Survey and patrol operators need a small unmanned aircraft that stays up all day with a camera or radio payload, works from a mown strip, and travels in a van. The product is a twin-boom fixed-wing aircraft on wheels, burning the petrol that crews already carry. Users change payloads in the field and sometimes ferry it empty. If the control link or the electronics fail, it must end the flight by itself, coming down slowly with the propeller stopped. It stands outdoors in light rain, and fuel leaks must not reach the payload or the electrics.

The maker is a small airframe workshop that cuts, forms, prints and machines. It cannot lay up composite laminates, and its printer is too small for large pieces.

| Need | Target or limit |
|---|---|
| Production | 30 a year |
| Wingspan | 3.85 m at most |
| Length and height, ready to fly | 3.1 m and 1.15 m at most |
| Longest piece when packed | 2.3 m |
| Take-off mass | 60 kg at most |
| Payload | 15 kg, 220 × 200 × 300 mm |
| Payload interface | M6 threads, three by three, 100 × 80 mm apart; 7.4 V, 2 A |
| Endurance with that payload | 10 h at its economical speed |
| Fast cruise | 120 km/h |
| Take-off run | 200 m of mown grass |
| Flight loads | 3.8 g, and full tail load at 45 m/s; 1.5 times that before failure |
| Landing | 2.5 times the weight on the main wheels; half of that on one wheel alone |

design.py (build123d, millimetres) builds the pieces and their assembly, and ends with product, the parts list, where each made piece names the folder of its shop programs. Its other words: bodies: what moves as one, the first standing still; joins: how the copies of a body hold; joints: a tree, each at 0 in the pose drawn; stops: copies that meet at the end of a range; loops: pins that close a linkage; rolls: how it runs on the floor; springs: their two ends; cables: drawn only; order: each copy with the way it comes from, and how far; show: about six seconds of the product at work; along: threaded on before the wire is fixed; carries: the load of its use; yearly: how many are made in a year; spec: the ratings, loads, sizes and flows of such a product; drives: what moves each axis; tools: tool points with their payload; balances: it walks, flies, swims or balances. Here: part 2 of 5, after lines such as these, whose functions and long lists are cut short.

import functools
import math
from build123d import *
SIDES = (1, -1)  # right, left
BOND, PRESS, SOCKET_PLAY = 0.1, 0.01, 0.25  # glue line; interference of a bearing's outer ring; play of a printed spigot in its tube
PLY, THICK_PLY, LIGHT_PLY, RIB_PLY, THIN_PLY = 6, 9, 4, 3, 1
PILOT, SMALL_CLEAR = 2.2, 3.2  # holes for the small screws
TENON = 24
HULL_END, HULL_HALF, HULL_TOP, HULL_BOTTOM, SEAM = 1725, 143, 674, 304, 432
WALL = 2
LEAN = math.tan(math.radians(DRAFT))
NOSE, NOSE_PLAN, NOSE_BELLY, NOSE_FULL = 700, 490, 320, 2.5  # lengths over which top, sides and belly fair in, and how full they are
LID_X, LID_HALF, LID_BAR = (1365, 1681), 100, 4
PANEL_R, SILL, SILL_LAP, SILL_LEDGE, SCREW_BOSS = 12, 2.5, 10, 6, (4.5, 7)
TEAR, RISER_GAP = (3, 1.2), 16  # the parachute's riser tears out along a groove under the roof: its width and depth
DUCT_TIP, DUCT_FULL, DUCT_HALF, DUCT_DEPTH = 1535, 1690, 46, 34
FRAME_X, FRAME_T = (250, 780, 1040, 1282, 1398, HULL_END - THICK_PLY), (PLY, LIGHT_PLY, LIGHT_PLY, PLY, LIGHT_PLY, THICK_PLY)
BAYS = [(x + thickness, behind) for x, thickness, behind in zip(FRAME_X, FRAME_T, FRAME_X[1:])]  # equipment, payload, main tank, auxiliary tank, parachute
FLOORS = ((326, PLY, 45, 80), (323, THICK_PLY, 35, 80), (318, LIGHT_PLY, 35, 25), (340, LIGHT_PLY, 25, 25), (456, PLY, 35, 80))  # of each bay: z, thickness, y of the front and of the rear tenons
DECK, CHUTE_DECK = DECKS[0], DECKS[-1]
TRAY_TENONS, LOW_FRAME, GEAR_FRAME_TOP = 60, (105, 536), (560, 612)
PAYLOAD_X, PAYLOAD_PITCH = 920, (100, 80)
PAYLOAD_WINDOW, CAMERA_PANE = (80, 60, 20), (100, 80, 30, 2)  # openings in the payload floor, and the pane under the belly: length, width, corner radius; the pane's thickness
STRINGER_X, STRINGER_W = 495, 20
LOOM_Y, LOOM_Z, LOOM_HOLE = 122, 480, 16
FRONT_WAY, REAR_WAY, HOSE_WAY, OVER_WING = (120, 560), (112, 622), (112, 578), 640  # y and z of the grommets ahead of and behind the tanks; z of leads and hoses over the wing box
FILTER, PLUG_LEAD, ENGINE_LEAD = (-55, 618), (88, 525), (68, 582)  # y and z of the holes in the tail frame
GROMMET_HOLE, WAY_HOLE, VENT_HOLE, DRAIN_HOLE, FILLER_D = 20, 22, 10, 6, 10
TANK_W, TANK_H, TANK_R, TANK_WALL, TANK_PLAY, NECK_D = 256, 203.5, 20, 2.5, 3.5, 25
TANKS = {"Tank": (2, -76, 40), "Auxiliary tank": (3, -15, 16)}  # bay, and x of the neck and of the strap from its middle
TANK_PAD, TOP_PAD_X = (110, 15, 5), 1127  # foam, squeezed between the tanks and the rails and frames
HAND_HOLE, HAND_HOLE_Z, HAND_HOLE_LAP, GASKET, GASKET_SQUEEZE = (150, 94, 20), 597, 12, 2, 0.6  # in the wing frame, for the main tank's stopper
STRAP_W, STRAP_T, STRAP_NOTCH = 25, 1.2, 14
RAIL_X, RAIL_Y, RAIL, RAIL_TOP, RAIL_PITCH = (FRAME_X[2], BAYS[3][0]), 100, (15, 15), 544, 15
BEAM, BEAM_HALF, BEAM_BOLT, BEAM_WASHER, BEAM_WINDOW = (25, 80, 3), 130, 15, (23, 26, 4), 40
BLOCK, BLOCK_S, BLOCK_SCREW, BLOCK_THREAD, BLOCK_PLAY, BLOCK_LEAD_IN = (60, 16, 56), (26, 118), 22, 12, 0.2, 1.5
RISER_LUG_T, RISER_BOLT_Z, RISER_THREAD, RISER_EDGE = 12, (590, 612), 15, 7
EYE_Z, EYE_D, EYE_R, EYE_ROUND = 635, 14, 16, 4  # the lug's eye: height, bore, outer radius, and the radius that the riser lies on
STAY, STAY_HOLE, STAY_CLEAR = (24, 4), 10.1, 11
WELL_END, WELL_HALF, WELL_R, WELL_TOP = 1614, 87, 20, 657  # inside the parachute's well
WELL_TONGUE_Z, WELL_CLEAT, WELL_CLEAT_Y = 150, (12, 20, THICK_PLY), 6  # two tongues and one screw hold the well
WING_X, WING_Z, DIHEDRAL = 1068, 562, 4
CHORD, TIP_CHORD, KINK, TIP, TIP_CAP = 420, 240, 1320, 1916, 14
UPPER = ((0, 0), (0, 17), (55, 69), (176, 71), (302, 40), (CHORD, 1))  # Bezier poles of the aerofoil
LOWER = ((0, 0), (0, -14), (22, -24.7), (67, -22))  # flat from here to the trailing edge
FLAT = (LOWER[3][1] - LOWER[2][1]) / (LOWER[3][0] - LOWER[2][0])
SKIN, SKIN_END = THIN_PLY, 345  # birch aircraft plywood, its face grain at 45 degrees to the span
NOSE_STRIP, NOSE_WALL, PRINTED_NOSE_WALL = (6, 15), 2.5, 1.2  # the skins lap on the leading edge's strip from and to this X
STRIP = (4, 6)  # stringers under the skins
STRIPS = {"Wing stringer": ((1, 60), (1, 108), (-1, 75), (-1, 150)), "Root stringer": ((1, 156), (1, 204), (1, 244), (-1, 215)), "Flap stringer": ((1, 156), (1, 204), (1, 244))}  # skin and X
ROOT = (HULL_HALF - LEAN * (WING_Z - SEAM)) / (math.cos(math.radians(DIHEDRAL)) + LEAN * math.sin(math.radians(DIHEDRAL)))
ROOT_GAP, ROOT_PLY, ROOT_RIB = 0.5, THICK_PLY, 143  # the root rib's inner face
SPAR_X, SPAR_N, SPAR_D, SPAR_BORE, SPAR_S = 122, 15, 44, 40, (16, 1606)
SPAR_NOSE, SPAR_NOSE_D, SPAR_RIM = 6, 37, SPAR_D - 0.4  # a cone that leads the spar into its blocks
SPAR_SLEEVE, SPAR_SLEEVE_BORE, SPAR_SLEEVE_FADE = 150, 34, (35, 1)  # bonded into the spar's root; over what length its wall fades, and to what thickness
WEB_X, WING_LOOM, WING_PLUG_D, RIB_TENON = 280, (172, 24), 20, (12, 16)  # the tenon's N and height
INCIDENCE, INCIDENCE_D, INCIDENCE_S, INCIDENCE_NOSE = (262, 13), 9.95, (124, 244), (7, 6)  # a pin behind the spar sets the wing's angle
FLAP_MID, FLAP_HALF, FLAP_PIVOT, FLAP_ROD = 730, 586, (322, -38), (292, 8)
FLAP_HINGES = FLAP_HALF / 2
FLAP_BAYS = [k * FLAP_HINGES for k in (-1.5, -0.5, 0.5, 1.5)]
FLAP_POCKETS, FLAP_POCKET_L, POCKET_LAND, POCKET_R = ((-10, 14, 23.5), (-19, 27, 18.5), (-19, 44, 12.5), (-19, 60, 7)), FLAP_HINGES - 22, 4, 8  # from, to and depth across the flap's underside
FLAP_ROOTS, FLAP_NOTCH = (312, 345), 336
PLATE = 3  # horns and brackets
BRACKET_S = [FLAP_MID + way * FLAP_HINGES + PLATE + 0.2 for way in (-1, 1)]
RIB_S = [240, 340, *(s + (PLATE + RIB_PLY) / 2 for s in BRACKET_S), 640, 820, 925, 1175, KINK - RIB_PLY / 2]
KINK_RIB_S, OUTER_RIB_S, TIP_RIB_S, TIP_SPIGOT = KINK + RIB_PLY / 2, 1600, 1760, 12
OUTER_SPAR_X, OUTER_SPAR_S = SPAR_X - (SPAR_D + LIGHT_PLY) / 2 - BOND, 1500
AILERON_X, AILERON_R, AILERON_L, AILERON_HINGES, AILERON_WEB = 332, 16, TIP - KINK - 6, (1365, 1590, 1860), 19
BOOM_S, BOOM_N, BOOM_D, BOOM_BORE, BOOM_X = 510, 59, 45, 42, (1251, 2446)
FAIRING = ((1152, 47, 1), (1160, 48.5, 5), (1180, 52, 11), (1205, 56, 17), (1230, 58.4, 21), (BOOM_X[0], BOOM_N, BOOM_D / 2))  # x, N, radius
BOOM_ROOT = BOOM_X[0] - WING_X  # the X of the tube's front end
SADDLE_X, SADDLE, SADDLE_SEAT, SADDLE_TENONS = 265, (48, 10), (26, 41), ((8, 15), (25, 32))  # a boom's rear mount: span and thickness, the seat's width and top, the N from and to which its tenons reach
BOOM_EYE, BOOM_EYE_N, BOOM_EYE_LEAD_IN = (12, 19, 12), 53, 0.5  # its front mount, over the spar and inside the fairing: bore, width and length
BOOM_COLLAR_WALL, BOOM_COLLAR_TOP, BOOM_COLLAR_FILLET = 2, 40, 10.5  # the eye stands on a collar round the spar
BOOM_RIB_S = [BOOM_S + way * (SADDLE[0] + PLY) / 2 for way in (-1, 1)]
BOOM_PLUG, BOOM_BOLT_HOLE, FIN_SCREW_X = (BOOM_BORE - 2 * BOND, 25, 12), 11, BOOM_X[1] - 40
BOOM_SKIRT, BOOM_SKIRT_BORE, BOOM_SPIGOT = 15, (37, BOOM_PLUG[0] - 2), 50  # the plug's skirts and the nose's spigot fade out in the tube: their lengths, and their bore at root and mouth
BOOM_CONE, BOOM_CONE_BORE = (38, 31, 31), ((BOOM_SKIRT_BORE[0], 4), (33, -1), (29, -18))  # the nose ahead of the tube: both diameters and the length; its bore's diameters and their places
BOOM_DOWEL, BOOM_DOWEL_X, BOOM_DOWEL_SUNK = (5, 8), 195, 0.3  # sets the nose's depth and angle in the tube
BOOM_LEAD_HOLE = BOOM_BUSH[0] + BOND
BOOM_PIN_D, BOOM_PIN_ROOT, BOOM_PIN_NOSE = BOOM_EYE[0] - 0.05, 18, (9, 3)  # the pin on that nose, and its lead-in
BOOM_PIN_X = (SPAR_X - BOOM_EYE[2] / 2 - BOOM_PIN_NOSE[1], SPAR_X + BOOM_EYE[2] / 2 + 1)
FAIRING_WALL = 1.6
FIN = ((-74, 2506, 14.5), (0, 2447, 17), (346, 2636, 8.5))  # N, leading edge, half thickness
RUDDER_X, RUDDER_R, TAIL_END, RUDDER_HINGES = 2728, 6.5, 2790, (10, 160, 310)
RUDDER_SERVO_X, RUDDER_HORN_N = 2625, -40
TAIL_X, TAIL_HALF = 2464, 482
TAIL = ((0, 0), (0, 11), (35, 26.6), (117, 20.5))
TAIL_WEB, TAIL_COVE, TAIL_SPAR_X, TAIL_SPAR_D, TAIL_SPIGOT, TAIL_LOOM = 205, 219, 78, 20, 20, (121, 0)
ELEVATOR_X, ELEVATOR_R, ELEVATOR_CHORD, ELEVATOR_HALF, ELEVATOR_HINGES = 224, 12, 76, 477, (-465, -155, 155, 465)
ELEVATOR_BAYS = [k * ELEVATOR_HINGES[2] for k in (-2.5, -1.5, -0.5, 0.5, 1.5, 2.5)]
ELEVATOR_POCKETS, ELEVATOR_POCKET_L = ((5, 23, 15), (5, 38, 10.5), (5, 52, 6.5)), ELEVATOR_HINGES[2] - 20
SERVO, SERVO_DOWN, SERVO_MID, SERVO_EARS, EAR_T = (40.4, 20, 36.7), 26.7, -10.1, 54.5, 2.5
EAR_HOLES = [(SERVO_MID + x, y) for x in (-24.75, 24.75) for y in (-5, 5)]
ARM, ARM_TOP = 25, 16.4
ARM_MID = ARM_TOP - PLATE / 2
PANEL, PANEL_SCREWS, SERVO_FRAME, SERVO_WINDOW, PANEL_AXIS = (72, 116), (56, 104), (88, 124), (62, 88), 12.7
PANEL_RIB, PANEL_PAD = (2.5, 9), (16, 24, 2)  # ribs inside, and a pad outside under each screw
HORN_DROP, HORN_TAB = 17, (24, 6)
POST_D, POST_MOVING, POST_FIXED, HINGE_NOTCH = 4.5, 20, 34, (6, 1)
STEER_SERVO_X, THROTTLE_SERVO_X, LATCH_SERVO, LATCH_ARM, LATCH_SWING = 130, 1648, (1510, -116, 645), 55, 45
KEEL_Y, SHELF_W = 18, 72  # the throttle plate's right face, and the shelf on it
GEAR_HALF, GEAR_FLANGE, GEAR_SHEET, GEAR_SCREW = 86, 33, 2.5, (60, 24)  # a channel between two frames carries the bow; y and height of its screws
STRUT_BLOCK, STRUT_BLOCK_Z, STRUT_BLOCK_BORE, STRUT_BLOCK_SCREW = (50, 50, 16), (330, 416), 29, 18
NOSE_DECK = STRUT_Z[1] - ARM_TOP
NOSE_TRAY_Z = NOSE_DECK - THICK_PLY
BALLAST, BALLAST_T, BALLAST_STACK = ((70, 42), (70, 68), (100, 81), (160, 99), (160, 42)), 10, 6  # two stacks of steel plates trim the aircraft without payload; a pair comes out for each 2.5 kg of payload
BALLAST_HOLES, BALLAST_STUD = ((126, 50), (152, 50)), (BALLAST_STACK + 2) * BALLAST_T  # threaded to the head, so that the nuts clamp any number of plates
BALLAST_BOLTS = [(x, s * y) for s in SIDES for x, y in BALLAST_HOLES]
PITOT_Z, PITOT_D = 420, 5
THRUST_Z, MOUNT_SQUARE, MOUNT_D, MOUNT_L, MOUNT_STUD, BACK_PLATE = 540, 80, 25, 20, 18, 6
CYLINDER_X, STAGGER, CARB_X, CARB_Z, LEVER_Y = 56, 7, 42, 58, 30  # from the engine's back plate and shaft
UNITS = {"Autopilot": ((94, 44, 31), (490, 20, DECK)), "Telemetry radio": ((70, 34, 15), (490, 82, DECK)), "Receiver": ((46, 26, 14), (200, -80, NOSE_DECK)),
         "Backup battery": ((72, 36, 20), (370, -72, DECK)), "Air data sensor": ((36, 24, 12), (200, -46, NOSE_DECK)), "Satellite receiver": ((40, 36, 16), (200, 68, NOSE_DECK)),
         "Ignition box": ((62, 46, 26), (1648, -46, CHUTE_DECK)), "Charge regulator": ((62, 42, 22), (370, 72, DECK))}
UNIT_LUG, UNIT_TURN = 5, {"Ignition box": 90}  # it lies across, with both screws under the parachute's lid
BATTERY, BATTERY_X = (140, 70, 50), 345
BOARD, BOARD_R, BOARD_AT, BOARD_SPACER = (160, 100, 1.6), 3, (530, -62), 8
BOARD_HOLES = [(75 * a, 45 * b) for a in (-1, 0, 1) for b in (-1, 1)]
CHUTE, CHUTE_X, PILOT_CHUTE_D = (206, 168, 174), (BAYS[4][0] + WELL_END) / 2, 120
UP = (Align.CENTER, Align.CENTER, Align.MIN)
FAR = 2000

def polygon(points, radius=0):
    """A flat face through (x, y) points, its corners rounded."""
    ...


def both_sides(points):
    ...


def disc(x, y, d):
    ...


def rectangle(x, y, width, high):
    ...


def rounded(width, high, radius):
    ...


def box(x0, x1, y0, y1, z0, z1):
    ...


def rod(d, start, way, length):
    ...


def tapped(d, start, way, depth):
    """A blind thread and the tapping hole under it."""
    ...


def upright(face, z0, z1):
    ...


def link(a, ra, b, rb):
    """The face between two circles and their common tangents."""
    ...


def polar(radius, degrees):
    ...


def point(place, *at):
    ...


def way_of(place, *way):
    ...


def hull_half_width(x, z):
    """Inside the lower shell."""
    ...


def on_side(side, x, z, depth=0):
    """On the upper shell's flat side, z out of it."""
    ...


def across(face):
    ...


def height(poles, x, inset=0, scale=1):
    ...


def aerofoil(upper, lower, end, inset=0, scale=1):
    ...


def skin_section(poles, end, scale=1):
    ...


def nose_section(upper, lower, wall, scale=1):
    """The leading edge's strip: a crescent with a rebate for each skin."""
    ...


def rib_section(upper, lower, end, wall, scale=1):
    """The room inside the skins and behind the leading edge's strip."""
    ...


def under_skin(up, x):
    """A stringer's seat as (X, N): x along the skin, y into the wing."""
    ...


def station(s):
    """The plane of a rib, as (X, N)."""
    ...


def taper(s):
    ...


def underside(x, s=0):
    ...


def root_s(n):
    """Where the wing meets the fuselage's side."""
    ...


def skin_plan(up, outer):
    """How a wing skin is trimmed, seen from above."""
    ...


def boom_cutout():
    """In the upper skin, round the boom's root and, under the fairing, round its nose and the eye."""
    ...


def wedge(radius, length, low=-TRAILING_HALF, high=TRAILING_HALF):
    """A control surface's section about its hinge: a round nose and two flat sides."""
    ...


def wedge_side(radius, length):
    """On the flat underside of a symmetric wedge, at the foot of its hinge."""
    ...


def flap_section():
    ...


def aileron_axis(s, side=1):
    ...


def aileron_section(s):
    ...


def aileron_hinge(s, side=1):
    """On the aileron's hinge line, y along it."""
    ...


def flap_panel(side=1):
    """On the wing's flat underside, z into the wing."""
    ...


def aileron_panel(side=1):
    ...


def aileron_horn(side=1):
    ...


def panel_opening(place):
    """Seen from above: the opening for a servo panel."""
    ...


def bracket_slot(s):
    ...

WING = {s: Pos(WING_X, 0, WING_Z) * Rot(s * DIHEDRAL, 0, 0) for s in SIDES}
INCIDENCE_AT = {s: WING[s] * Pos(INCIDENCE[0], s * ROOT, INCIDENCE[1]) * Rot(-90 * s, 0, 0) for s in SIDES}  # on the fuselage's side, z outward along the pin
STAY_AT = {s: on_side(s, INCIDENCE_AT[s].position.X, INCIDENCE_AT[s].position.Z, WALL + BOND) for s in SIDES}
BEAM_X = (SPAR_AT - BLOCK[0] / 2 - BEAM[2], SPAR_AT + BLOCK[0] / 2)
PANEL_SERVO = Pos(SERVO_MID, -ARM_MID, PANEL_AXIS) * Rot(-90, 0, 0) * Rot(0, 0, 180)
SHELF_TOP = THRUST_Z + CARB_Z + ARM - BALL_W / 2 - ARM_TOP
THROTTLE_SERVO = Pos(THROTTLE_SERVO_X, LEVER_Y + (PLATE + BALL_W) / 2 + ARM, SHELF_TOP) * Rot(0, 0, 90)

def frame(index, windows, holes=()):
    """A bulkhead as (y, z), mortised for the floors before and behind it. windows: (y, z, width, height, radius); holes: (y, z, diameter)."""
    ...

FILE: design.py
def cut_down(half, z, radius=0):
    """A window that is open at the top."""
    return 0, z + 200, 2 * half, 400, radius


RAIL_WINDOWS = [(s * RAIL_Y, RAIL_TOP - RAIL[1] / 2, RAIL[0] + 2 * BOND, RAIL[1] + 2 * BOND, 0) for s in SIDES]
STRUT_SCREWS = [(s * STRUT_BLOCK_SCREW, z + way * STRUT_BLOCK[2] / 2) for z, way in zip(STRUT_BLOCK_Z, (1, -1)) for s in SIDES]
GEAR_SCREWS = [(s * GEAR_SCREW[0], HULL_BOTTOM + WALL + GEAR_SCREW[1]) for s in SIDES]
MOUNTS = [(a * MOUNT_SQUARE / 2, b * MOUNT_SQUARE / 2) for a in SIDES for b in SIDES]
LEAD_HOLES = [(s * y, z) for y, z in (PLUG_LEAD, ENGINE_LEAD) for s in SIDES]
WAYS = {index: [(s * y, z) for y, z in ways for s in SIDES] for index, ways in ((2, [FRONT_WAY]), (4, [REAR_WAY, HOSE_WAY]))}
TAIL_POCKET, TAIL_POCKET_DEPTH = (0, 385, 230, 122, 30), 6


def make_nose_frame():
    return frame(0, [(0, 512, 170, 130, 45)], [(y, z, 5.5) for y, z in STRUT_SCREWS])


def make_bay_frame():
    """A low former, so that a long payload may reach over it."""
    slots = [(s * LOOM_Y, LOOM_Z, LOOM_HOLE, 2.5 * LOOM_HOLE, 7) for s in SIDES]
    return frame(1, [cut_down(LOW_FRAME[0], DECK + 14, 30), cut_down(HULL_HALF, LOW_FRAME[1]), *slots])


def hand_hole(grow=0):
    width, high, radius = HAND_HOLE
    return rounded(width + 2 * grow, high + 2 * grow, radius + grow)


HAND_HOLE_SCREWS = [*((a * (HAND_HOLE[0] + HAND_HOLE_LAP) / 2, b * (HAND_HOLE[1] / 2 - HAND_HOLE[2])) for a in SIDES for b in SIDES),
                    *((a * HAND_HOLE[0] / 5, b * (HAND_HOLE[1] + HAND_HOLE_LAP) / 2) for a in SIDES for b in SIDES)]


def make_wing_frame():
    """With its hand hole covered, it keeps petrol and its vapour from the payload and the electrics."""
    return frame(2, [*RAIL_WINDOWS, (0, HAND_HOLE_Z, *HAND_HOLE)], [*((y, z, WAY_HOLE) for y, z in WAYS[2]), *((y, HAND_HOLE_Z + z, PILOT) for y, z in HAND_HOLE_SCREWS)])


def hand_hole_plate(thickness, screw_hole, mouth=True):
    with BuildPart() as part:
        with BuildSketch():
            add(hand_hole(HAND_HOLE_LAP))
            if mouth:
                add(hand_hole(), mode=Mode.SUBTRACT)
            with Locations(*HAND_HOLE_SCREWS):
                Circle(screw_hole / 2, mode=Mode.SUBTRACT)
        extrude(amount=thickness)
    return part.part


def make_hand_hole_ring():
    """Bonded behind the frame; the cover's screws end inside it."""
    return hand_hole_plate(PLY, PILOT)


def make_hand_hole_gasket():
    """Drawn at its free thickness."""
    return hand_hole_plate(GASKET, SMALL_CLEAR)


def make_hand_hole_cover():
    return hand_hole_plate(RIB_PLY, SMALL_CLEAR, mouth=False)


def make_gear_frame():
    windows = [(0, 440, 170, 140, 40), cut_down(RAIL_Y, GEAR_FRAME_TOP[0], 20), cut_down(HULL_HALF, GEAR_FRAME_TOP[1]), *RAIL_WINDOWS]
    return frame(3, windows, [(y, z, 5.5) for y, z in GEAR_SCREWS])


def make_chute_frame():
    """The tank bay's rear wall, and the front wall of the parachute's well."""
    mortises = [(s * (WELL_HALF - THIN_PLY / 2 + BOND), CHUTE_DECK + WELL_TONGUE_Z, 3 * THIN_PLY, TENON + 4 * BOND, 0) for s in SIDES]
    windows = [cut_down(LID_HALF + SILL_LAP + 2, WELL_TOP), cut_down(RISER_GAP / 2, WELL_TOP - RISER_GAP, 7), *mortises]
    return frame(4, windows, [*((y, z, 5.5) for y, z in GEAR_SCREWS), *((y, z, WAY_HOLE) for y, z in WAYS[4])])


def tail_blank():
    air = [(s * HULL_HALF, THRUST_Z, 2 * (DUCT_DEPTH + 3), 2 * DUCT_HALF, 0) for s in SIDES]
    rod_way = (LEVER_Y + 4, THRUST_Z + CARB_Z + ARM - 3, 20, 28, 6)
    return frame(5, [*air, rod_way], [*((y, THRUST_Z + z, 8) for y, z in MOUNTS), *((y, z, GROMMET_HOLE) for y, z in (*LEAD_HOLES, FILTER))])


def make_tail_frame():
    """Thinned below the engine. The engine's buffers screw into its tee nuts, and are changed from behind."""
    with BuildPart() as part:
        add(tail_blank())
        with BuildSketch():
            with Locations(TAIL_POCKET[:2]):
                RectangleRounded(*TAIL_POCKET[2:])
        extrude(amount=TAIL_POCKET_DEPTH, mode=Mode.SUBTRACT)
    return part.part


def unit_place(name):
    return Pos(*UNITS[name][1]) * Rot(0, 0, UNIT_TURN.get(name, 0))


def unit_screws(name):
    return [tuple(point(unit_place(name), way * (UNITS[name][0][0] / 2 + UNIT_LUG), 0, 0)) for way in SIDES]


def floor(stations, tenons, z, thickness):
    """A floor that fits the lower shell at each station; tenons: (x, y, length)."""
    with BuildPart() as part:
        with BuildSketch():
            add(polygon(both_sides([(x, hull_half_width(x, z) if z < SEAM else HULL_HALF - WALL - 1) for x in stations])))
            with Locations(*[(x, y) for name in UNITS for x, y, deck in unit_screws(name) if abs(deck - z - thickness) < 1 and stations[0] < x < stations[-1]]):
                Circle(PILOT / 2, mode=Mode.SUBTRACT)
            for x, y, length in tenons:
                with Locations((x, y), (x, -y)):
                    Rectangle(2 * length, TENON)
        extrude(amount=thickness)
    return part.part


def bay_floor(bay, stations=()):
    (start, end), (z, thickness, *tenons) = BAYS[bay], FLOORS[bay]
    return floor((start, *stations, end), zip((start, end), tenons, FRAME_T[bay:]), z, thickness)


def make_nose_tray():
    with BuildPart() as part:
        add(floor((45, 60, 80, 105, 135, 170, 210, FRAME_X[0]), [(FRAME_X[0], TRAY_TENONS, PLY)], NOSE_TRAY_Z, THICK_PLY))
        with BuildSketch():
            with Locations((FRAME_X[0], 0)):
                RectangleRounded(2 * STRUT_BLOCK[0] + 3, STRUT_BLOCK[1] + 3, 2)
            with Locations((STEER_SERVO_X, 0)):
                with Locations((SERVO_MID, 0)):
                    Rectangle(SERVO[0] + 0.6, SERVO[1] + 0.6)
                with Locations(*EAR_HOLES):
                    Circle(PILOT / 2)
            with Locations(*BALLAST_BOLTS):
                Circle(8 / 2)  # for tee nuts
            with Locations((STEER_SERVO_X + 14, -24)):
                Circle(6)  # the servo's lead
        extrude(amount=THICK_PLY, mode=Mode.SUBTRACT)
    return part.part


def make_equipment_tray():
    with BuildPart() as part:
        add(bay_floor(0, (300, 350, 420, 500, 600, NOSE)))
        with BuildSketch():
            with Locations((BAYS[0][0], 0)):
                RectangleRounded(24, 56, 4)  # clears the nose leg's lower screws
            with Locations(*[(BATTERY_X, s * (BATTERY[1] / 2 + 2.5)) for s in SIDES]):
                Rectangle(STRAP_W + 2, 5)
            with Locations(BOARD_AT):
                RectangleRounded(BOARD[0] - 40, BOARD[1] - 30, 20)
                with Locations(*BOARD_HOLES):
                    Circle(PILOT / 2)
            with Locations((694, 0)):
                with GridLocations(1, 108, 1, 2):
                    RectangleRounded(140, 92, 20)
        extrude(amount=PLY, mode=Mode.SUBTRACT)
    return part.part


PAYLOAD_BOLTS = [(PAYLOAD_X + a * PAYLOAD_PITCH[0], b * PAYLOAD_PITCH[1]) for a in (-1, 0, 1) for b in (-1, 0, 1)]


def make_payload_floor():
    with BuildPart() as part:
        add(bay_floor(1))
        with BuildSketch():
            with Locations(*PAYLOAD_BOLTS):
                Circle(8 / 2)  # for tee nuts
            with Locations((PAYLOAD_X, 0)):
                with GridLocations(*PAYLOAD_PITCH, 2, 2):
                    RectangleRounded(*PAYLOAD_WINDOW)
        extrude(amount=THICK_PLY, mode=Mode.SUBTRACT)
    return part.part


def tank_floor(name, columns):
    """Notched for the tank's strap."""
    bay, _, strap_x = TANKS[name]
    pitch = (BAYS[bay][1] - BAYS[bay][0] - 20) / columns
    with BuildPart() as part:
        add(bay_floor(bay))
        with BuildSketch():
            with Locations((sum(BAYS[bay]) / 2, 0)):
                with Locations(*[(strap_x, s * TANK_W / 2) for s in SIDES]):
                    Rectangle(STRAP_W + 2, 2 * STRAP_NOTCH)
                with GridLocations(pitch, 92, columns, 2):
                    RectangleRounded(pitch - 30, 66, 20)
        extrude(amount=LIGHT_PLY, mode=Mode.SUBTRACT)
    return part.part


def make_tank_floor():
    return tank_floor("Tank", 2)


def make_auxiliary_floor():
    return tank_floor("Auxiliary tank", 1)


PLATE_X = (THROTTLE_SERVO_X - 15, FRAME_X[-1])  # the throttle servo's plate and shelf
WELL_TABS = [CHUTE_X + way * 48 for way in SIDES]
CLEAT_AT = (WELL_END + THIN_PLY + WELL_CLEAT[0] / 2, WELL_CLEAT_Y)


def make_parachute_floor():
    """The well's tabs stand against the outer edges of its four windows."""
    outer = WELL_HALF + THIN_PLY + BOND
    with BuildPart() as part:
        add(bay_floor(4))
        with BuildSketch():
            with Locations((sum(PLATE_X) / 2, KEEL_Y - PLY / 2)):
                Rectangle(2 * TENON + 2 * BOND, PLY + 2 * BOND)
            with Locations(*[(x, s * (outer - 39)) for x in WELL_TABS for s in SIDES]):
                RectangleRounded(80, 78, 20)
            with Locations((sum(PLATE_X) / 2, 76)):
                RectangleRounded(60, 84, 20)
            with Locations(*[(CHUTE_X + 8, s * HOSE_WAY[0]) for s in SIDES]):
                SlotOverall(190, 26)  # the hoses to the belly pass the right one
            with Locations(CLEAT_AT):
                Circle(PILOT / 2)
        extrude(amount=PLY, mode=Mode.SUBTRACT)
    return part.part


def make_parachute_well():
    """A smooth wall round three sides of the bag, from the floor to the lid's sill; z = 0 lies on the floor.
    With its screw undone it slides aft off its tongues and lifts out through the lid's opening, which opens the bay for service."""
    def plan(grow):
        face = polygon(both_sides([(BAYS[4][0], WELL_HALF + grow), (WELL_END + grow, WELL_HALF + grow)]))
        return face.fillet_2d(WELL_R + grow, face.vertices().group_by(Axis.X)[-1])
    with BuildPart() as part:
        add(upright(plan(THIN_PLY), 0, WELL_TOP - CHUTE_DECK))
        add(upright(plan(0), 0, FAR), mode=Mode.SUBTRACT)
        add([box(x - TENON / 2, x + TENON / 2, s * WELL_HALF, s * (WELL_HALF + THIN_PLY), -PLY, 0) for x in WELL_TABS for s in SIDES])
        add([box(FRAME_X[4], BAYS[4][0], s * WELL_HALF, s * (WELL_HALF + THIN_PLY), WELL_TONGUE_Z - TENON / 2, WELL_TONGUE_Z + TENON / 2) for s in SIDES])
    return part.part


def make_well_cleat():
    with BuildPart() as part:
        Box(*WELL_CLEAT, align=UP)
        Hole(SMALL_CLEAR / 2)
    return part.part


def make_throttle_plate():
    """As (x, z); it braces the tail frame and carries the shelf."""
    (x0, x1), top = PLATE_X, SHELF_TOP - PLY
    with BuildPart() as part:
        with BuildSketch():
            add(polygon([(x0, CHUTE_DECK), (x1, CHUTE_DECK), (x1, top), (x0, top)]))
            with Locations(((x0 + x1) / 2, CHUTE_DECK), ((x0 + x1) / 2, top)):
                Rectangle(2 * TENON, 2 * PLY)
            with Locations(((x0 + x1) / 2, (CHUTE_DECK + top) / 2)):
                RectangleRounded(50, 104, 20, mode=Mode.SUBTRACT)
        extrude(amount=PLY)
    return part.part


def make_throttle_shelf():
    """The servo stands upright in it, with its screws under the parachute's lid."""
    (x0, x1), y0, on = PLATE_X, KEEL_Y - PLY, Pos(0, 0, -SHELF_TOP) * THROTTLE_SERVO
    with BuildPart() as part:
        with BuildSketch():
            add(polygon([(x0, y0), (x1, y0), (x1, y0 + SHELF_W / 2), (x0 + 30, y0 + SHELF_W), (x0, y0 + SHELF_W)]))
            with Locations(((x0 + x1) / 2, y0)):
                Rectangle(2 * TENON + 2 * BOND, 2 * PLY, mode=Mode.SUBTRACT)
            with Locations(on):
                with Locations((SERVO_MID, 0)):
                    Rectangle(SERVO[0] + 0.6, SERVO[1] + 0.6, mode=Mode.SUBTRACT)
                with Locations(*EAR_HOLES):
                    Circle(PILOT / 2, mode=Mode.SUBTRACT)
        extrude(amount=PLY)
    return part.part


def make_seam_stringer():
    with BuildPart() as part:
        Box(FRAME_X[-1] - STRINGER_X, PLY, STRINGER_W, align=(Align.MIN, Align.CENTER, Align.CENTER))
    return part.part


RAIL_HOLES = [x + BEAM_BOLT + k * RAIL_PITCH for x in BEAM_X for k in (-1, 0, 1)]


def make_wing_rail():
    """Its rows of holes shift the wing fore and aft."""
    with BuildPart() as part:
        add(box(*RAIL_X, -RAIL[0] / 2, RAIL[0] / 2, -RAIL[1], 0))
        with Locations(*[(x, 0) for x in RAIL_HOLES]):
            Hole(6 / 2)
    return part.part


def make_rail_web():
    """Bonded between a rail, the shell and two frames, it takes what pulls along the rail."""
    with BuildPart() as part:
        add(box(*BAYS[2], RAIL_Y + RAIL[0] / 2 + BOND, HULL_HALF - WALL - BOND - LEAN * (RAIL_TOP - SEAM), -PLY / 2, PLY / 2))
    return part.part


def block_place(side, s):
    return WING[side] * Pos(SPAR_X, side * s, SPAR_N)


BEAM_SCREWS = [tuple(point(block_place(side, s), 0, 0, way * BLOCK_SCREW))[1:] for side in SIDES for s in BLOCK_S for way in SIDES]
BEAM_WINDOWS = [tuple(point(block_place(side, sum(BLOCK_S) / 2), 0, 0, 0))[1:] for side in SIDES]


def make_wing_beam():
    """An angle across the fuselage; two of them hold the spar blocks at the dihedral. Both feet point aft, under the wing cover."""
    foot, high, wall = BEAM
    with BuildPart() as part:
        add([box(0, foot, -BEAM_HALF, BEAM_HALF, 0, wall), box(0, wall, -BEAM_HALF, BEAM_HALF, 0, high)])
        add([rod(5.2, (0, y, z - RAIL_TOP), (1, 0, 0), wall) for y, z in BEAM_SCREWS], mode=Mode.SUBTRACT)
        add([rod(6.2, (0, 0, z - RAIL_TOP), (1, 0, 0), wall) for z in RISER_BOLT_Z], mode=Mode.SUBTRACT)
        add([rod(BEAM_WINDOW, (0, y, z - RAIL_TOP), (1, 0, 0), wall) for y, z in BEAM_WINDOWS], mode=Mode.SUBTRACT)
        with Locations(*[(BEAM_BOLT, s * RAIL_Y, wall) for s in SIDES]):
            Hole(6.6 / 2)
    return part.part


def make_beam_washer():
    """It fills the beam's foot up to the web, so that the parachute's pull does not prise the foot up."""
    with BuildPart() as part:
        Box(*BEAM_WASHER, align=UP)
        Hole(6.6 / 2)
    return part.part


def riser_outline():
    """As (x, z) about the eye."""
    half, low, high = BLOCK[0] / 2, RISER_BOLT_Z[0] - RISER_EDGE - EYE_Z, RISER_BOLT_Z[1] + RISER_EDGE - EYE_Z
    slant = math.degrees(math.atan2(high, half) + math.acos(EYE_R / math.hypot(half, high)))
    x, z = polar(EYE_R, slant)
    with BuildSketch() as sketch:
        with BuildLine():
            Polyline((x, z), (half, high), (half, low), (-half, low), (-half, high), (-x, z))
            ThreePointArc((-x, z), (0, EYE_R), (x, z))
        make_face()
        Circle(EYE_D / 2, mode=Mode.SUBTRACT)
        with Locations((0, low + 19)):
            RectangleRounded(22, 24, 8, mode=Mode.SUBTRACT)
    return sketch.sketch


def make_riser_lug():
    """Between the beams and over the centre of gravity. It takes the parachute's opening shock of 4.4 kN from any direction between aft and upward."""
    with BuildPart() as part:
        with BuildSketch():
            add(riser_outline())
        extrude(amount=RISER_LUG_T / 2, both=True)
        fillet([edge for edge in part.edges().filter_by(GeomType.CIRCLE) if abs(edge.radius - EYE_D / 2) < BOND], EYE_ROUND)
        add([cut for s in SIDES for z in RISER_BOLT_Z for cut in tapped(6, (s * BLOCK[0] / 2, z - EYE_Z, 0), (-s, 0, 0), RISER_THREAD)], mode=Mode.SUBTRACT)
    return part.part


def make_spar_block():
    """In the inner two, a screw from above passes the spar and keeps the wing on."""
    with BuildPart() as part:
        Box(BLOCK[0], BLOCK[2], BLOCK[1])
        Cylinder((SPAR_D + BLOCK_PLAY) / 2, BLOCK[1], mode=Mode.SUBTRACT)
        chamfer(part.edges().filter_by(GeomType.CIRCLE), BLOCK_LEAD_IN)
        add([cut for a in SIDES for b in SIDES for cut in tapped(5, (a * BLOCK[0] / 2, b * BLOCK_SCREW, 0), (-a, 0, 0), BLOCK_THREAD)], mode=Mode.SUBTRACT)
        add([rod(d, (0, 0, 0), (0, way, 0), BLOCK[2]) for d, way in ((5.2, 1), (5, -1))], mode=Mode.SUBTRACT)
    return part.part


STAY_MID = STAY_AT[1].position.X + RAIL_PITCH
STAY_L = 2 * (STAY_MID - FRAME_X[3])
STAY_ON = {s: on_side(s, STAY_MID, STAY_AT[s].position.Z, WALL + BOND + STAY[1] / 2) * Rot(0, 0, 90 - 90 * s) for s in SIDES}
STAY_PINS = [Pos(k * RAIL_PITCH, 0, 0) * STAY_ON[1].inverse() * INCIDENCE_AT[1] for k in range(-1, 4)]

def make_wing_stay():
    """Let into two frames, it takes the wing's incidence pin in one of its holes, which slant at the dihedral; it is turned end for end on the left."""
    with BuildPart() as part:
        Box(STAY_L, *STAY)
        with Locations(*STAY_PINS):
            Cylinder(STAY_HOLE / 2, 20, mode=Mode.SUBTRACT)
    return part.part


def tank_body(name, inset):
    start, end = BAYS[TANKS[name][0]]
    half = (end - start) / 2 - TANK_PLAY - inset
    body = box(-half, half, inset - TANK_W / 2, TANK_W / 2 - inset, inset, TANK_H - inset)
    return body.fillet(TANK_R - inset, body.edges())


def tank(name):
    """It is filled and emptied through the valve in the belly. The vessel is built in; its stopper comes out with hoses and clunks."""
    with BuildPart() as part:
        add(tank_body(name, 0))
        add(tank_body(name, TANK_WALL), mode=Mode.SUBTRACT)
        with Locations((TANKS[name][1], 0, TANK_H)):
            Hole(NECK_D / 2, 2 * TANK_WALL)
    return part.part


def make_tank():
    """Eleven litres, under the wing."""
    return tank("Tank")


def make_auxiliary_tank():
    """Five litres, which are used first."""
    return tank("Auxiliary tank")


def make_tank_pad():
    """Drawn at its free thickness."""
    with BuildPart() as part:
        Box(*TANK_PAD, align=UP)
    return part.part


def make_ballast():
    with BuildPart() as part:
        with BuildSketch():
            add(polygon(BALLAST[::-1], 4))
            with Locations(*BALLAST_HOLES):
                Circle(6.6 / 2, mode=Mode.SUBTRACT)
        extrude(amount=BALLAST_T / 2, both=True)
    return part.part


def make_pitot_holder():
    rise = PITOT_Z - NOSE_DECK
    with BuildPart() as part:
        Box(20, 30, 2, align=UP)
        Box(20, 12, rise + 6, align=UP)
        add(rod(PITOT_D + 0.2, (-10, 0, rise), (1, 0, 0), 20), mode=Mode.SUBTRACT)
    return part.part


def make_power_board():
    with BuildPart() as part:
        with BuildSketch():
            RectangleRounded(*BOARD[:2], BOARD_R)
            with Locations(*BOARD_HOLES):
                Circle(SMALL_CLEAR / 2, mode=Mode.SUBTRACT)
        extrude(amount=BOARD[2])
    return part.part


# ---------- wing ----------

def left(make):
    with BuildPart() as part:
        add(make())
        mirror(part.part, about=Plane.XZ, mode=Mode.REPLACE)
    return part.part


def skin_openings(up, outer):
    if outer:
        return [panel_opening(aileron_panel())] * (up < 0)
    return [boom_cutout()] if up > 0 else [panel_opening(flap_panel()), *map(bracket_slot, BRACKET_S), disc(SADDLE_X, BOOM_S, BOOM_BOLT_HOLE)]


def wing_skin(up, outer=False):
    """Plywood bends one way only, so the skins part at the kink and end on a strip at the leading edge, flush and painted over"""
    poles, stations = UPPER if up > 0 else LOWER, (KINK, TIP) if outer else (ROOT - 10, KINK)
    with BuildPart() as part:
        add(Solid.make_loft([station(s) * skin_section(poles, SKIN_END, taper(s)) for s in stations], ruled=True))
        add(upright(skin_plan(up, outer), -100, 100), mode=Mode.INTERSECT)
        split(bisect_by=Plane((0, root_s(0), 0), z_dir=(0, 1, root_s(0) - root_s(1))))
        for face in skin_openings(up, outer):
            add(upright(face, -100, 100), mode=Mode.SUBTRACT)
    return part.part


@functools.cache
def make_right_upper_skin():
    return wing_skin(1)


@functools.cache
def make_right_lower_skin():
    return wing_skin(-1)


def make_left_upper_skin():
    return left(make_right_upper_skin)


def make_left_lower_skin():
    return left(make_right_lower_skin)


@functools.cache
def make_right_upper_tip_skin():
    return wing_skin(1, outer=True)


@functools.cache
def make_right_lower_tip_skin():
    return wing_skin(-1, outer=True)


def make_left_upper_tip_skin():
    return left(make_right_upper_tip_skin)


def make_left_lower_tip_skin():
    return left(make_right_lower_tip_skin)


def moulding(section, length):
    """A length of wood along y, about its middle."""
    with BuildPart() as part:
        with BuildSketch(Plane.XZ):
            add(Face(section))
        extrude(amount=length / 2, both=True)
    return part.part


NOSE_S = (root_s(NOSE_STRIP[1]), KINK - BOND / 2)


def make_wing_nose():
    return moulding(nose_section(UPPER, LOWER, NOSE_WALL), NOSE_S[1] - NOSE_S[0])


def tapered_nose(start, end):
    """The outer wing's leading edge comes in two lengths, to fit the printer"""
    with BuildPart() as part:
        add(Solid.make_loft([station(s) * nose_section(UPPER, LOWER, PRINTED_NOSE_WALL, taper(s)) for s in (start + BOND / 2, end - BOND / 2)], ruled=True))
    return part.part


def make_right_middle_nose():
    return tapered_nose(KINK, OUTER_RIB_S)


def make_right_tip_nose():
    return tapered_nose(OUTER_RIB_S, TIP)


def make_left_middle_nose():
    return left(make_right_middle_nose)


def make_left_tip_nose():
    return left(make_right_tip_nose)


STRIP_S = {"Wing stringer": (ROOT_RIB, KINK), "Root stringer": (ROOT_RIB, BOOM_RIB_S[0] + PLY / 2), "Flap stringer": (BOOM_RIB_S[1] - PLY / 2, KINK)}


def stringer(name):
    """Along z, about its middle."""
    start, end = STRIP_S[name]
    with BuildPart() as part:
        Box(*STRIP, end - start, align=(Align.CENTER, Align.MIN, Align.CENTER))
    return part.part


def make_wing_stringer():
    return stringer("Wing stringer")


def make_root_stringer():
    return stringer("Root stringer")


def make_flap_stringer():
    return stringer("Flap stringer")


def rib(outline, end, openings, thickness, tenon=None):
    """A rib as (X, N), cut off at X = end; its tenon (N, height, length) goes through the web behind it."""
    with BuildPart() as part:
        with BuildSketch():
            add(Face(outline))
            Rectangle(2 * end, FAR, mode=Mode.INTERSECT)
            if tenon:
                with Locations((end, tenon[0])):
                    Rectangle(2 * tenon[2], tenon[1])
            for face in openings:
                add(face, mode=Mode.SUBTRACT)
        extrude(amount=thickness / 2, both=True)
    return part.part


SPAR_HOLE, INCIDENCE_HOLE, NOSE_WINDOW = disc(SPAR_X, SPAR_N, SPAR_D + 2 * BOND), disc(*INCIDENCE, INCIDENCE_D + 0.25), link((32, 4), 13, (74, 11), 18)


def inner_rib(openings, thickness):
    notches = [under_skin(*seat) * rectangle(0, 0, STRIP[0] + 2 * BOND, 2 * (STRIP[1] + BOND)) for seat in sorted({seat for seats in STRIPS.values() for seat in seats})]
    return rib(rib_section(UPPER, LOWER, SKIN_END, NOSE_WALL), WEB_X, [SPAR_HOLE, *notches, *openings], thickness, (*RIB_TENON, LIGHT_PLY))


def make_wing_rib():
    return inner_rib([NOSE_WINDOW, link((WING_LOOM[0], 18), 19, (226, 16), 15), INCIDENCE_HOLE], RIB_PLY)


def make_root_rib():
    """Bonded to both skins, the stringers and the rear web, it closes the wing's box and carries the incidence pin."""
    return inner_rib([NOSE_WINDOW, disc(*WING_LOOM, WING_PLUG_D + 2 * BOND), INCIDENCE_HOLE], ROOT_PLY)


def make_boom_rib():
    """One on each side of a boom; the saddle is tenoned through both, and they tie it to the spar, the skins and the rear web."""
    mortises = [rectangle(SADDLE_X, (low + high) / 2, SADDLE[1] + 2 * BOND, high - low + 2 * BOND) for low, high in SADDLE_TENONS]
    return inner_rib([NOSE_WINDOW, disc(*WING_LOOM, 16), *mortises], PLY)


SADDLE_FOOT = SADDLE_TENONS[0][0]


def make_boom_saddle():
    """As (S, N) about the boom, which a bolt from below pulls into its seat."""
    (span, thickness), (seat, top), (lower, upper) = SADDLE, SADDLE_SEAT, SADDLE_TENONS
    end, shoulder = span / 2 + PLY, span / 2 - BOND
    half = [*((end, n) for n in lower), (shoulder, lower[1]), (shoulder, upper[0]), *((end, n) for n in upper), (seat / 2, upper[1]), (seat / 2, top)]
    with BuildPart() as part:
        with BuildSketch():
            add(polygon([*half, *((-s, n) for s, n in reversed(half))]))
            with Locations((0, BOOM_N)):
                Circle(BOOM_D / 2, mode=Mode.SUBTRACT)
        extrude(amount=thickness / 2, both=True)
        add(rod(5.5, (0, 0, 0), (0, 1, 0), BOOM_N), mode=Mode.SUBTRACT)
    return part.part


BOOM_COLLAR_L, BOOM_EYE_RISE = SADDLE[0] - 2 * BOND, BOOM_EYE_N - SPAR_N


def boom_eye_outline():
    """As (X, N) about the spar: the collar, and the lug on it."""
    (_, width, length), r = BOOM_EYE, SPAR_D / 2 + BOOM_COLLAR_WALL
    with BuildSketch() as sketch:
        Circle(r)
        Rectangle(length, BOOM_EYE_RISE + width / 2, align=(Align.CENTER, Align.MIN))
        fillet(sketch.vertices().filter_by_position(Axis.Y, r / 2, r), BOOM_COLLAR_FILLET)
    return sketch.sketch


def make_boom_eye():
    """Its collar is bonded round the spar, from one boom rib to the other; while its glue sets, a dummy boom on the saddle holds the eye upright."""
    (bore, width, length), shoulder = BOOM_EYE, BOOM_COLLAR_TOP - SPAR_N
    with BuildPart() as part:
        with BuildSketch():
            add(boom_eye_outline())
            Circle(SPAR_D / 2 + BOND, mode=Mode.SUBTRACT)
        extrude(amount=BOOM_COLLAR_L / 2, both=True)
        with BuildSketch(Plane.YZ) as front:
            Rectangle(2 * shoulder, 2 * BOOM_COLLAR_L)
            SlotCenterToCenter(2 * BOOM_EYE_RISE, width)
            fillet(front.vertices().filter_by_position(Axis.X, 0, shoulder).filter_by_position(Axis.Y, -width, width), BOOM_COLLAR_FILLET)
        extrude(amount=SPAR_D, both=True, mode=Mode.INTERSECT)
        chamfer(part.edges().filter_by(GeomType.CIRCLE).filter_by(lambda edge: abs(edge.radius - SPAR_D / 2 - BOND) < BOND / 2), BOOM_EYE_LEAD_IN)
        with Locations(Plane((length / 2, BOOM_EYE_RISE, 0), z_dir=(1, 0, 0))):
            CounterSinkHole(bore / 2, bore / 2 + BOOM_EYE_LEAD_IN, length + 1, 90)
    return part.part


def make_incidence_pin():
    """From its tapered end."""
    r, length = INCIDENCE_D / 2, INCIDENCE_S[1] - INCIDENCE_S[0]
    with BuildPart() as part:
        add(turned([(0, 0), (INCIDENCE_NOSE[0] / 2, 0), (r, INCIDENCE_NOSE[1]), (r, length - 0.5), (r - 0.5, length), (0, length)]))
    return part.part


def lock_hole(d):
    """Through the spar and its sleeve, for the screw that keeps the wing in its inner block."""
    return rod(d, (0, -SPAR_D, BLOCK_S[0] - SPAR_S[0]), (0, 1, 0), 2 * SPAR_D)


def make_spar_sleeve():
    """About the spar's inner end. It runs through both blocks and the root rib, takes the shear between the blocks, and backs the tube where they and the lock screw bear."""
    r, bore, (fade, thin) = SPAR_BORE / 2 - BOND, SPAR_SLEEVE_BORE / 2, SPAR_SLEEVE_FADE
    with BuildPart() as part:
        add(turned([(bore, -SPAR_NOSE), (SPAR_NOSE_D / 2, -SPAR_NOSE), (SPAR_RIM / 2, -1), (SPAR_RIM / 2, 0), (r, 0), (r, SPAR_SLEEVE - 0.4), (r - 0.4, SPAR_SLEEVE),
                    (r - thin, SPAR_SLEEVE), (bore, SPAR_SLEEVE - fade)]))
        add(lock_hole(5.2), mode=Mode.SUBTRACT)
    return part.part


def spar_edges(s, x=SPAR_X, thickness=PLY):
    """The room between the skins for a web at X."""
    return max(height(LOWER, x + way * thickness / 2, SKIN + BOND, taper(s)) for way in SIDES), min(height(UPPER, x + way * thickness / 2, SKIN + BOND, taper(s)) for way in SIDES)


def aileron_web_x(s):
    return AILERON_X * taper(s) - (AILERON_WEB + PLY / 2) / way_of(aileron_hinge(s), 1, 0, 0).X


def tapered_rib(s, openings):
    s += RIB_PLY / 2
    return rib(rib_section(UPPER, LOWER, SKIN_END, PRINTED_NOSE_WALL, taper(s)), aileron_web_x(s) - PLY / 2 - 0.2, openings, RIB_PLY)


def halving(s):
    """The N at which a rib and the outer spar are halved into each other."""
    return sum(spar_edges(s, OUTER_SPAR_X)) / 2


def spar_notch(s):
    return rectangle(OUTER_SPAR_X, halving(s) + BOND - 25, LIGHT_PLY + 2 * BOND, 50)


def make_kink_rib():
    """Bonded face to face with the inner wing's last rib."""
    return tapered_rib(KINK_RIB_S, [SPAR_HOLE, NOSE_WINDOW, link((WING_LOOM[0], 18), 19, (226, 16), 15)])


def make_outer_rib():
    """It takes the end of the spar's tube, and holds the outer spar against it."""
    return tapered_rib(OUTER_RIB_S, [SPAR_HOLE, rectangle(OUTER_SPAR_X + 3, SPAR_N, LIGHT_PLY + 6 + 2 * BOND, 22), link((30, 4), 11, (68, 10), 16), link((168, 13), 14, (212, 11), 10)])


def make_tip_rib():
    return tapered_rib(TIP_RIB_S, [spar_notch(TIP_RIB_S), link((28, 4), 10, (70, 9), 15), link((128, 11), 14, (176, 10), 9)])


def make_outer_spar():
    """A web as (S, N) between the skins; its tongue passes the outer rib and is bonded along the tube's front."""
    start, end = OUTER_RIB_S + RIB_PLY / 2 + BOND, TIP - TIP_SPIGOT - BOND
    rows = [(s, *spar_edges(s, OUTER_SPAR_X, LIGHT_PLY)) for s in (start + (end - start) * k / 4 for k in range(5))]
    with BuildPart() as part:
        with BuildSketch():
            add(polygon([*((s, low) for s, low, _ in rows), *((s, high) for s, _, high in reversed(rows))]))
            add(rectangle(OUTER_RIB_S, SPAR_N, 2 * (OUTER_RIB_S - OUTER_SPAR_S), 22 - 2 * BOND))
            add(rectangle(TIP_RIB_S, halving(TIP_RIB_S) + 25, RIB_PLY + 2 * BOND, 50), mode=Mode.SUBTRACT)
        extrude(amount=LIGHT_PLY / 2, both=True)
    return part.part


def make_rear_web():
    """As (S, N). Its mortises set each rib's station and angle; the flap's pushrod passes a window."""
    low, high = spar_edges(0, WEB_X + LIGHT_PLY / 2, LIGHT_PLY)
    ribs = [(ROOT_RIB + ROOT_PLY / 2, ROOT_PLY), *((s, PLY) for s in BOOM_RIB_S), *((s, RIB_PLY) for s in RIB_S)]
    with BuildPart() as part:
        with BuildSketch():
            add(rectangle((ROOT_RIB + KINK) / 2, (low + high) / 2, KINK - ROOT_RIB, high - low))
            add([rectangle(s, RIB_TENON[0], thickness + 2 * BOND, RIB_TENON[1] + 2 * BOND) for s, thickness in ribs], mode=Mode.SUBTRACT)
            with Locations((FLAP_MID, 12)):
                RectangleRounded(40, 26, 5, mode=Mode.SUBTRACT)
            with Locations((BOOM_S, BOOM_N)):
                Circle(BOOM_D / 2 + 1.5, mode=Mode.SUBTRACT)
        extrude(amount=LIGHT_PLY / 2, both=True)
    return part.part


def aileron_web_place(side):
    """x along the hinge line, outward; y up."""
    hinge = aileron_hinge(AILERON_HINGES[0], side)
    return hinge * Plane((-AILERON_WEB - PLY / 2, 0, 0), x_dir=(0, side, 0), z_dir=(side, 0, 0)).location


def make_aileron_web():
    place = aileron_web_place(1)
    with BuildPart() as part:
        with BuildSketch():
            rows = [(point(place, u, 0, 0), u) for u in (-32, 100, 240, 400, 552)]
            rows = [(u, *(n - at.Z for n in spar_edges(at.Y + 1, at.X))) for at, u in rows]
            add(polygon([*((u, low) for u, low, _ in rows), *((u, high) for u, _, high in reversed(rows))]))
            with Locations(*[((aileron_axis(s) - aileron_axis(AILERON_HINGES[0])).length, 0) for s in AILERON_HINGES]):
                Circle((POST_D + BOND) / 2, mode=Mode.SUBTRACT)
        extrude(amount=PLY / 2, both=True)
    return part.part


@functools.cache
def make_right_wing_tip():
    k = taper(TIP)

    def thinner(f):
        return aerofoil(*(tuple((x, z * f) for x, z in poles) for poles in (UPPER, LOWER)), CHORD - 1, 0, k)
    with BuildPart() as part:
        add(Solid.make_loft([station(TIP + BOND + TIP_CAP * math.sqrt(1 - f * f)) * thinner(f) for f in (1, 0.9, 0.7, 0.45)]))
        add(Solid.extrude(station(TIP + BOND) * Face(rib_section(UPPER, LOWER, WEB_X, PRINTED_NOSE_WALL + 0.2, k)), (0, -TIP_SPIGOT, 0)))
        with BuildSketch(station(TIP + 6)):
            add(polygon([(14, -8), (154, -2), (154, 19), (100, 25), (55, 22), (14, 11)], 6))
        extrude(amount=30, mode=Mode.SUBTRACT)
    return part.part


def make_left_wing_tip():
    return left(make_right_wing_tip)


def make_boom_fairing():
    """The pointed cover of a boom's nose and its eye, seated on the wing."""
    def body(rows, inset):
        return Solid.make_loft([Wire.make_circle(r - inset, Plane((x - WING_X, 0, n), x_dir=(0, 0, -1), z_dir=(1, 0, 0))) for x, n, r in rows])
    with BuildPart() as part:
        add(body(FAIRING, 0))
        add(body([*FAIRING[2:-1], (BOOM_X[0] + 1, *FAIRING[-1][1:])], FAIRING_WALL), mode=Mode.SUBTRACT)
        add(across(Face(aerofoil(UPPER, LOWER, SKIN_END, -BOND))), mode=Mode.SUBTRACT)
    return part.part


def make_boom_nose():
    """About the tube's front end, z aft and x down. It carries the boom on under the fairing, to its pin in the eye; the tail's leads enter it from below."""
    (outer, drilled, _), (root, tip, cone), (pin_tip, lead_in) = BOOM_PLUG, BOOM_CONE, BOOM_PIN_NOSE
    r, floor, (start, end) = outer / 2, BOOM_CONE_BORE[-1][1], (x - BOOM_ROOT for x in BOOM_PIN_X)
    with BuildPart() as part:
        add(turned([(0, -cone), (tip / 2, -cone), (root / 2, 0), (r - 0.4, 0), (r, 0.4), (r, BOOM_SPIGOT - 0.4), (r - 0.4, BOOM_SPIGOT), (BOOM_SKIRT_BORE[1] / 2, BOOM_SPIGOT),
                    *((d / 2, z) for d, z in BOOM_CONE_BORE), (drilled / 2, floor), (0, floor - drilled / 2 / math.tan(math.radians(59)))]))
        with Locations((BOOM_N - BOOM_EYE_N, 0, 0)):
            add(turned([(0, start), (pin_tip / 2, start), (BOOM_PIN_D / 2, start + lead_in), (BOOM_PIN_D / 2, end), (BOOM_PIN_ROOT / 2, -cone), (0, -cone)]))
        add([rod(d, (0, 0, x - BOOM_ROOT), (1, 0, 0), BOOM_D) for x, d in ((BOOM_DOWEL_X, BOOM_DOWEL[0] + 2 * BOND), (WING_LOOM[0], BOOM_LEAD_HOLE))], mode=Mode.SUBTRACT)
    return part.part


def make_boom_plug():
    """A ring bonded into the boom over the saddle and tapped for its bolt; its skirts back the tube round the hole, and the tail's leads pass through it."""
    (outer, bore, length), (root, mouth) = BOOM_PLUG, BOOM_SKIRT_BORE
    end = length / 2 + BOOM_SKIRT
    with BuildPart() as part:
        add(turned(both_sides([(bore / 2, length / 2), (root / 2, length / 2), (mouth / 2, end), (outer / 2 - 0.4, end), (outer / 2, end - 0.4)])))
        add(rod(5, (0, 0, 0), (1, 0, 0), BOOM_D), mode=Mode.SUBTRACT)
    return part.part



def horn_slot(place):
    return place * box(0, HORN_TAB[0] + 4, -PLATE / 2 - BOND, PLATE / 2 + BOND, -1, HORN_TAB[1] + BOND)


def hinge_seats(places):
    notch = upright(link((-40, 0), HINGE_NOTCH[0] / 2, (HINGE_NOTCH[1], 0), HINGE_NOTCH[0] / 2), -40, 40)
    return [cut for place, flat in places for cut in (place * flat * notch, place * rod(POST_D + BOND, (0, 0, 0), (1, 0, 0), POST_MOVING + 1))]


FLAP_FLAT = Pos(FLAP_NOTCH, 0, underside(FLAP_NOTCH)) * Rot(0, -math.degrees(math.atan(FLAT)), 0)
AILERON_FLAT = Plane((AILERON_X, KINK + 3, underside(AILERON_X, KINK + 3)), x_dir=(1, 0, FLAT), z_dir=way_of(aileron_panel(), 0, 0, 1)).location
ELEVATOR_FLAT, RUDDER_FLAT = wedge_side(ELEVATOR_R, ELEVATOR_CHORD), wedge_side(RUDDER_R, TAIL_END - RUDDER_X)


def pocket(x0, x1, length, grow=0):
    return polygon(both_sides([(x0 - grow, length / 2 + grow), (x1 + grow, length / 2 + grow)]), POCKET_R + grow)


def pockets(steps, length):
    """Outline and depth of the cover's rebate and of the steps that hollow a bay."""
    return [(pocket(*steps[-1][:2], length, POCKET_LAND), THIN_PLY), *((pocket(x0, x1, length), depth) for x0, x1, depth in reversed(steps))]


def pocket_cover(steps, length):
    with BuildPart() as part:
        with BuildSketch():
            add(pocket(*steps[-1][:2], length, POCKET_LAND - 0.2))
        extrude(amount=THIN_PLY)
    return part.part


def make_flap():
    with BuildPart() as part:
        with BuildSketch(Plane.XZ):
            add(Face(flap_section()))
        extrude(amount=FLAP_HALF, both=True)
        add([FLAP_FLAT * box(-60, 0, y - PLATE / 2 - BOND, y + PLATE / 2 + BOND, -5, 50) for y in (-FLAP_HINGES, 0, FLAP_HINGES)], mode=Mode.SUBTRACT)
        for outline, depth in pockets(FLAP_POCKETS, FLAP_POCKET_L):
            add([FLAP_FLAT * Pos(0, y) * upright(outline, -1, depth) for y in FLAP_BAYS], mode=Mode.SUBTRACT)
    return part.part


def make_flap_cover():
    return pocket_cover(FLAP_POCKETS, FLAP_POCKET_L)


def turn_to(place, flat):
    """The turn that squares a hinge's place to the flat side."""
    return Rot(*(place.inverse() * flat).orientation)


AILERON_SEATS = [(aileron_hinge(s), turn_to(aileron_hinge(s), aileron_horn())) for s in AILERON_HINGES]
ELEVATOR_SEATS = [(Pos(0, y, 0), Rot(*ELEVATOR_FLAT.orientation)) for y in ELEVATOR_HINGES]
RUDDER_SEATS = [(Pos(0, -n, 0), Rot(*RUDDER_FLAT.orientation)) for n in RUDDER_HINGES]


@functools.cache
def make_right_aileron():
    with BuildPart() as part:
        add(Solid.make_loft([aileron_section(s) for s in (KINK, TIP)], ruled=True))
        add(AILERON_FLAT * box(-FAR, FAR, 0, AILERON_L, -1, FAR), mode=Mode.INTERSECT)
        add([horn_slot(aileron_horn()), *hinge_seats(AILERON_SEATS)], mode=Mode.SUBTRACT)
    return part.part


def make_left_aileron():
    return left(make_right_aileron)


def make_elevator():
    with BuildPart() as part:
        with BuildSketch(Plane.XZ):
            add(Face(wedge(ELEVATOR_R, ELEVATOR_CHORD)))
        extrude(amount=ELEVATOR_HALF, both=True)
        add([horn_slot(ELEVATOR_FLAT), *hinge_seats(ELEVATOR_SEATS)], mode=Mode.SUBTRACT)
        for outline, depth in pockets(ELEVATOR_POCKETS, ELEVATOR_POCKET_L):
            add([ELEVATOR_FLAT * Pos(0, y) * upright(outline, -1, depth) for y in ELEVATOR_BAYS], mode=Mode.SUBTRACT)
    return part.part


def make_elevator_cover():
    return pocket_cover(ELEVATOR_POCKETS, ELEVATOR_POCKET_L)


@functools.cache
def make_right_rudder():
    """Its y runs down the fin."""
    with BuildPart() as part:
        with BuildSketch(station(-FIN[0][0])):
            add(Face(wedge(RUDDER_R, TAIL_END - RUDDER_X)))
        extrude(amount=FIN[2][0] - FIN[0][0])
        add([horn_slot(Pos(0, -RUDDER_HORN_N, 0) * RUDDER_FLAT), *hinge_seats(RUDDER_SEATS)], mode=Mode.SUBTRACT)
    return part.part


def make_left_rudder():
    return left(make_right_rudder)


def fitting(faces, holes):
    """A plate fitting as (X, N)."""
    with BuildPart() as part:
        with BuildSketch():
            for face in faces:
                add(face)
            for at, d in holes:
                with Locations(at):
                    Circle(d / 2, mode=Mode.SUBTRACT)
        extrude(amount=PLATE / 2, both=True)
    return part.part


def flap_tab():
    return polygon([(308, underside(308)), (FLAP_NOTCH - 4, underside(FLAP_NOTCH - 4)), (FLAP_NOTCH - 4, 20), (320, 18), (308, 10)])


def make_flap_arm():
    return fitting([flap_tab(), link((320, -4), 11, FLAP_PIVOT, 7)], [(FLAP_PIVOT, 4)])


def make_flap_horn():
    return fitting([flap_tab(), link((312, 4), 8, FLAP_ROD, 5)], [(FLAP_ROD, 3)])


def make_flap_bracket():
    x0, x1 = WEB_X - 41, WEB_X - 1
    return fitting([polygon([(x0, 30), (x0, -18), (x0 + 22, -32), (FLAP_PIVOT[0], FLAP_PIVOT[1] - 7), (FLAP_PIVOT[0], FLAP_PIVOT[1] + 7), (x1, -16), (x1, 30)]),
                    Face(Wire.make_circle(7, Plane(FLAP_PIVOT)))], [(FLAP_PIVOT, 4.1), ((x0 + 20, 12), 16)])


def make_horn():
    tab = polygon([(2, 0), (2, HORN_TAB[1]), (2 + HORN_TAB[0], HORN_TAB[1]), (2 + HORN_TAB[0], 0)])
    leg = polygon([(2, 0), (2 + HORN_TAB[0], 0), (3.5, -HORN_DROP - 3.5), (-4.7, 1.7 - HORN_DROP)])
    return fitting([tab, leg, Face(Wire.make_circle(5, Plane((0, -HORN_DROP))))], [((0, -HORN_DROP), 3)])


def make_servo_panel():
    """A flush cover with two posts that carry a servo on its side. Two ribs lead the pushrod's force from the posts to the padded screws."""
    (rib_t, rib_h), half, reach = PANEL_RIB, SERVO_WINDOW[0] / 2 - 0.5, SERVO_WINDOW[1] / 2 - 1
    with BuildPart() as part:
        with BuildSketch():
            RectangleRounded(*PANEL, 6)
        extrude(amount=SKIN)
        with BuildSketch():
            with GridLocations(PANEL[0] - PANEL_PAD[0], PANEL[1] - PANEL_PAD[1], 2, 2):
                RectangleRounded(*PANEL_PAD[:2], 6)
        extrude(amount=-PANEL_PAD[2], taper=30)
        Box(2 * half, 2 * reach, 2 * SKIN, align=UP)
        with BuildSketch():
            with Locations((SERVO_MID, 0)):
                SlotOverall(34, PLATE + 2)
        extrude(amount=2 * SKIN, mode=Mode.SUBTRACT)
        add([box(s * (half - rib_t), s * half, -reach, reach, SKIN, rib_h) for s in SIDES])
        add(box(-half, half, reach / 2, reach / 2 + rib_t, SKIN, rib_h))
        add([box(s * (SERVO[0] / 2 + 0.4), s * half, -ARM_MID, -ARM_MID - 10, SKIN, PANEL_AXIS + 10) for s in SIDES])
        with Locations(PANEL_SERVO):
            with Locations(*EAR_HOLES):
                Cylinder(PILOT / 2, 22, mode=Mode.SUBTRACT)
        with GridLocations(*PANEL_SCREWS, 2, 2):
            Cylinder(SMALL_CLEAR / 2, 4 * PANEL_PAD[2], mode=Mode.SUBTRACT)
    return part.part


def make_servo_frame():
    with BuildPart() as part:
        with BuildSketch():
            RectangleRounded(*SERVO_FRAME, 8)
            RectangleRounded(*SERVO_WINDOW, 2, mode=Mode.SUBTRACT)
            with GridLocations(*PANEL_SCREWS, 2, 2):
                Circle(PILOT / 2, mode=Mode.SUBTRACT)
        extrude(amount=PLY)
    return part.part


# ---------- tail ----------

def tail_skin(poles):
    with BuildPart() as part:
        with BuildSketch(Plane.XZ):
            add(Face(skin_section(poles, TAIL_COVE + 5)))
            Rectangle(2 * TAIL_COVE, FAR, mode=Mode.INTERSECT)
        extrude(amount=TAIL_HALF, both=True)
    return part.part


def tail_screw(x, side):
    """Under the tailplane, z out of its skin."""
    slope = (height(TAIL, x + 1) - height(TAIL, x - 1)) / 2
    return Plane((x, side * (TAIL_HALF - TAIL_SPIGOT / 2), -height(TAIL, x)), x_dir=(1, 0, -slope), z_dir=(-slope, 0, -1)).location
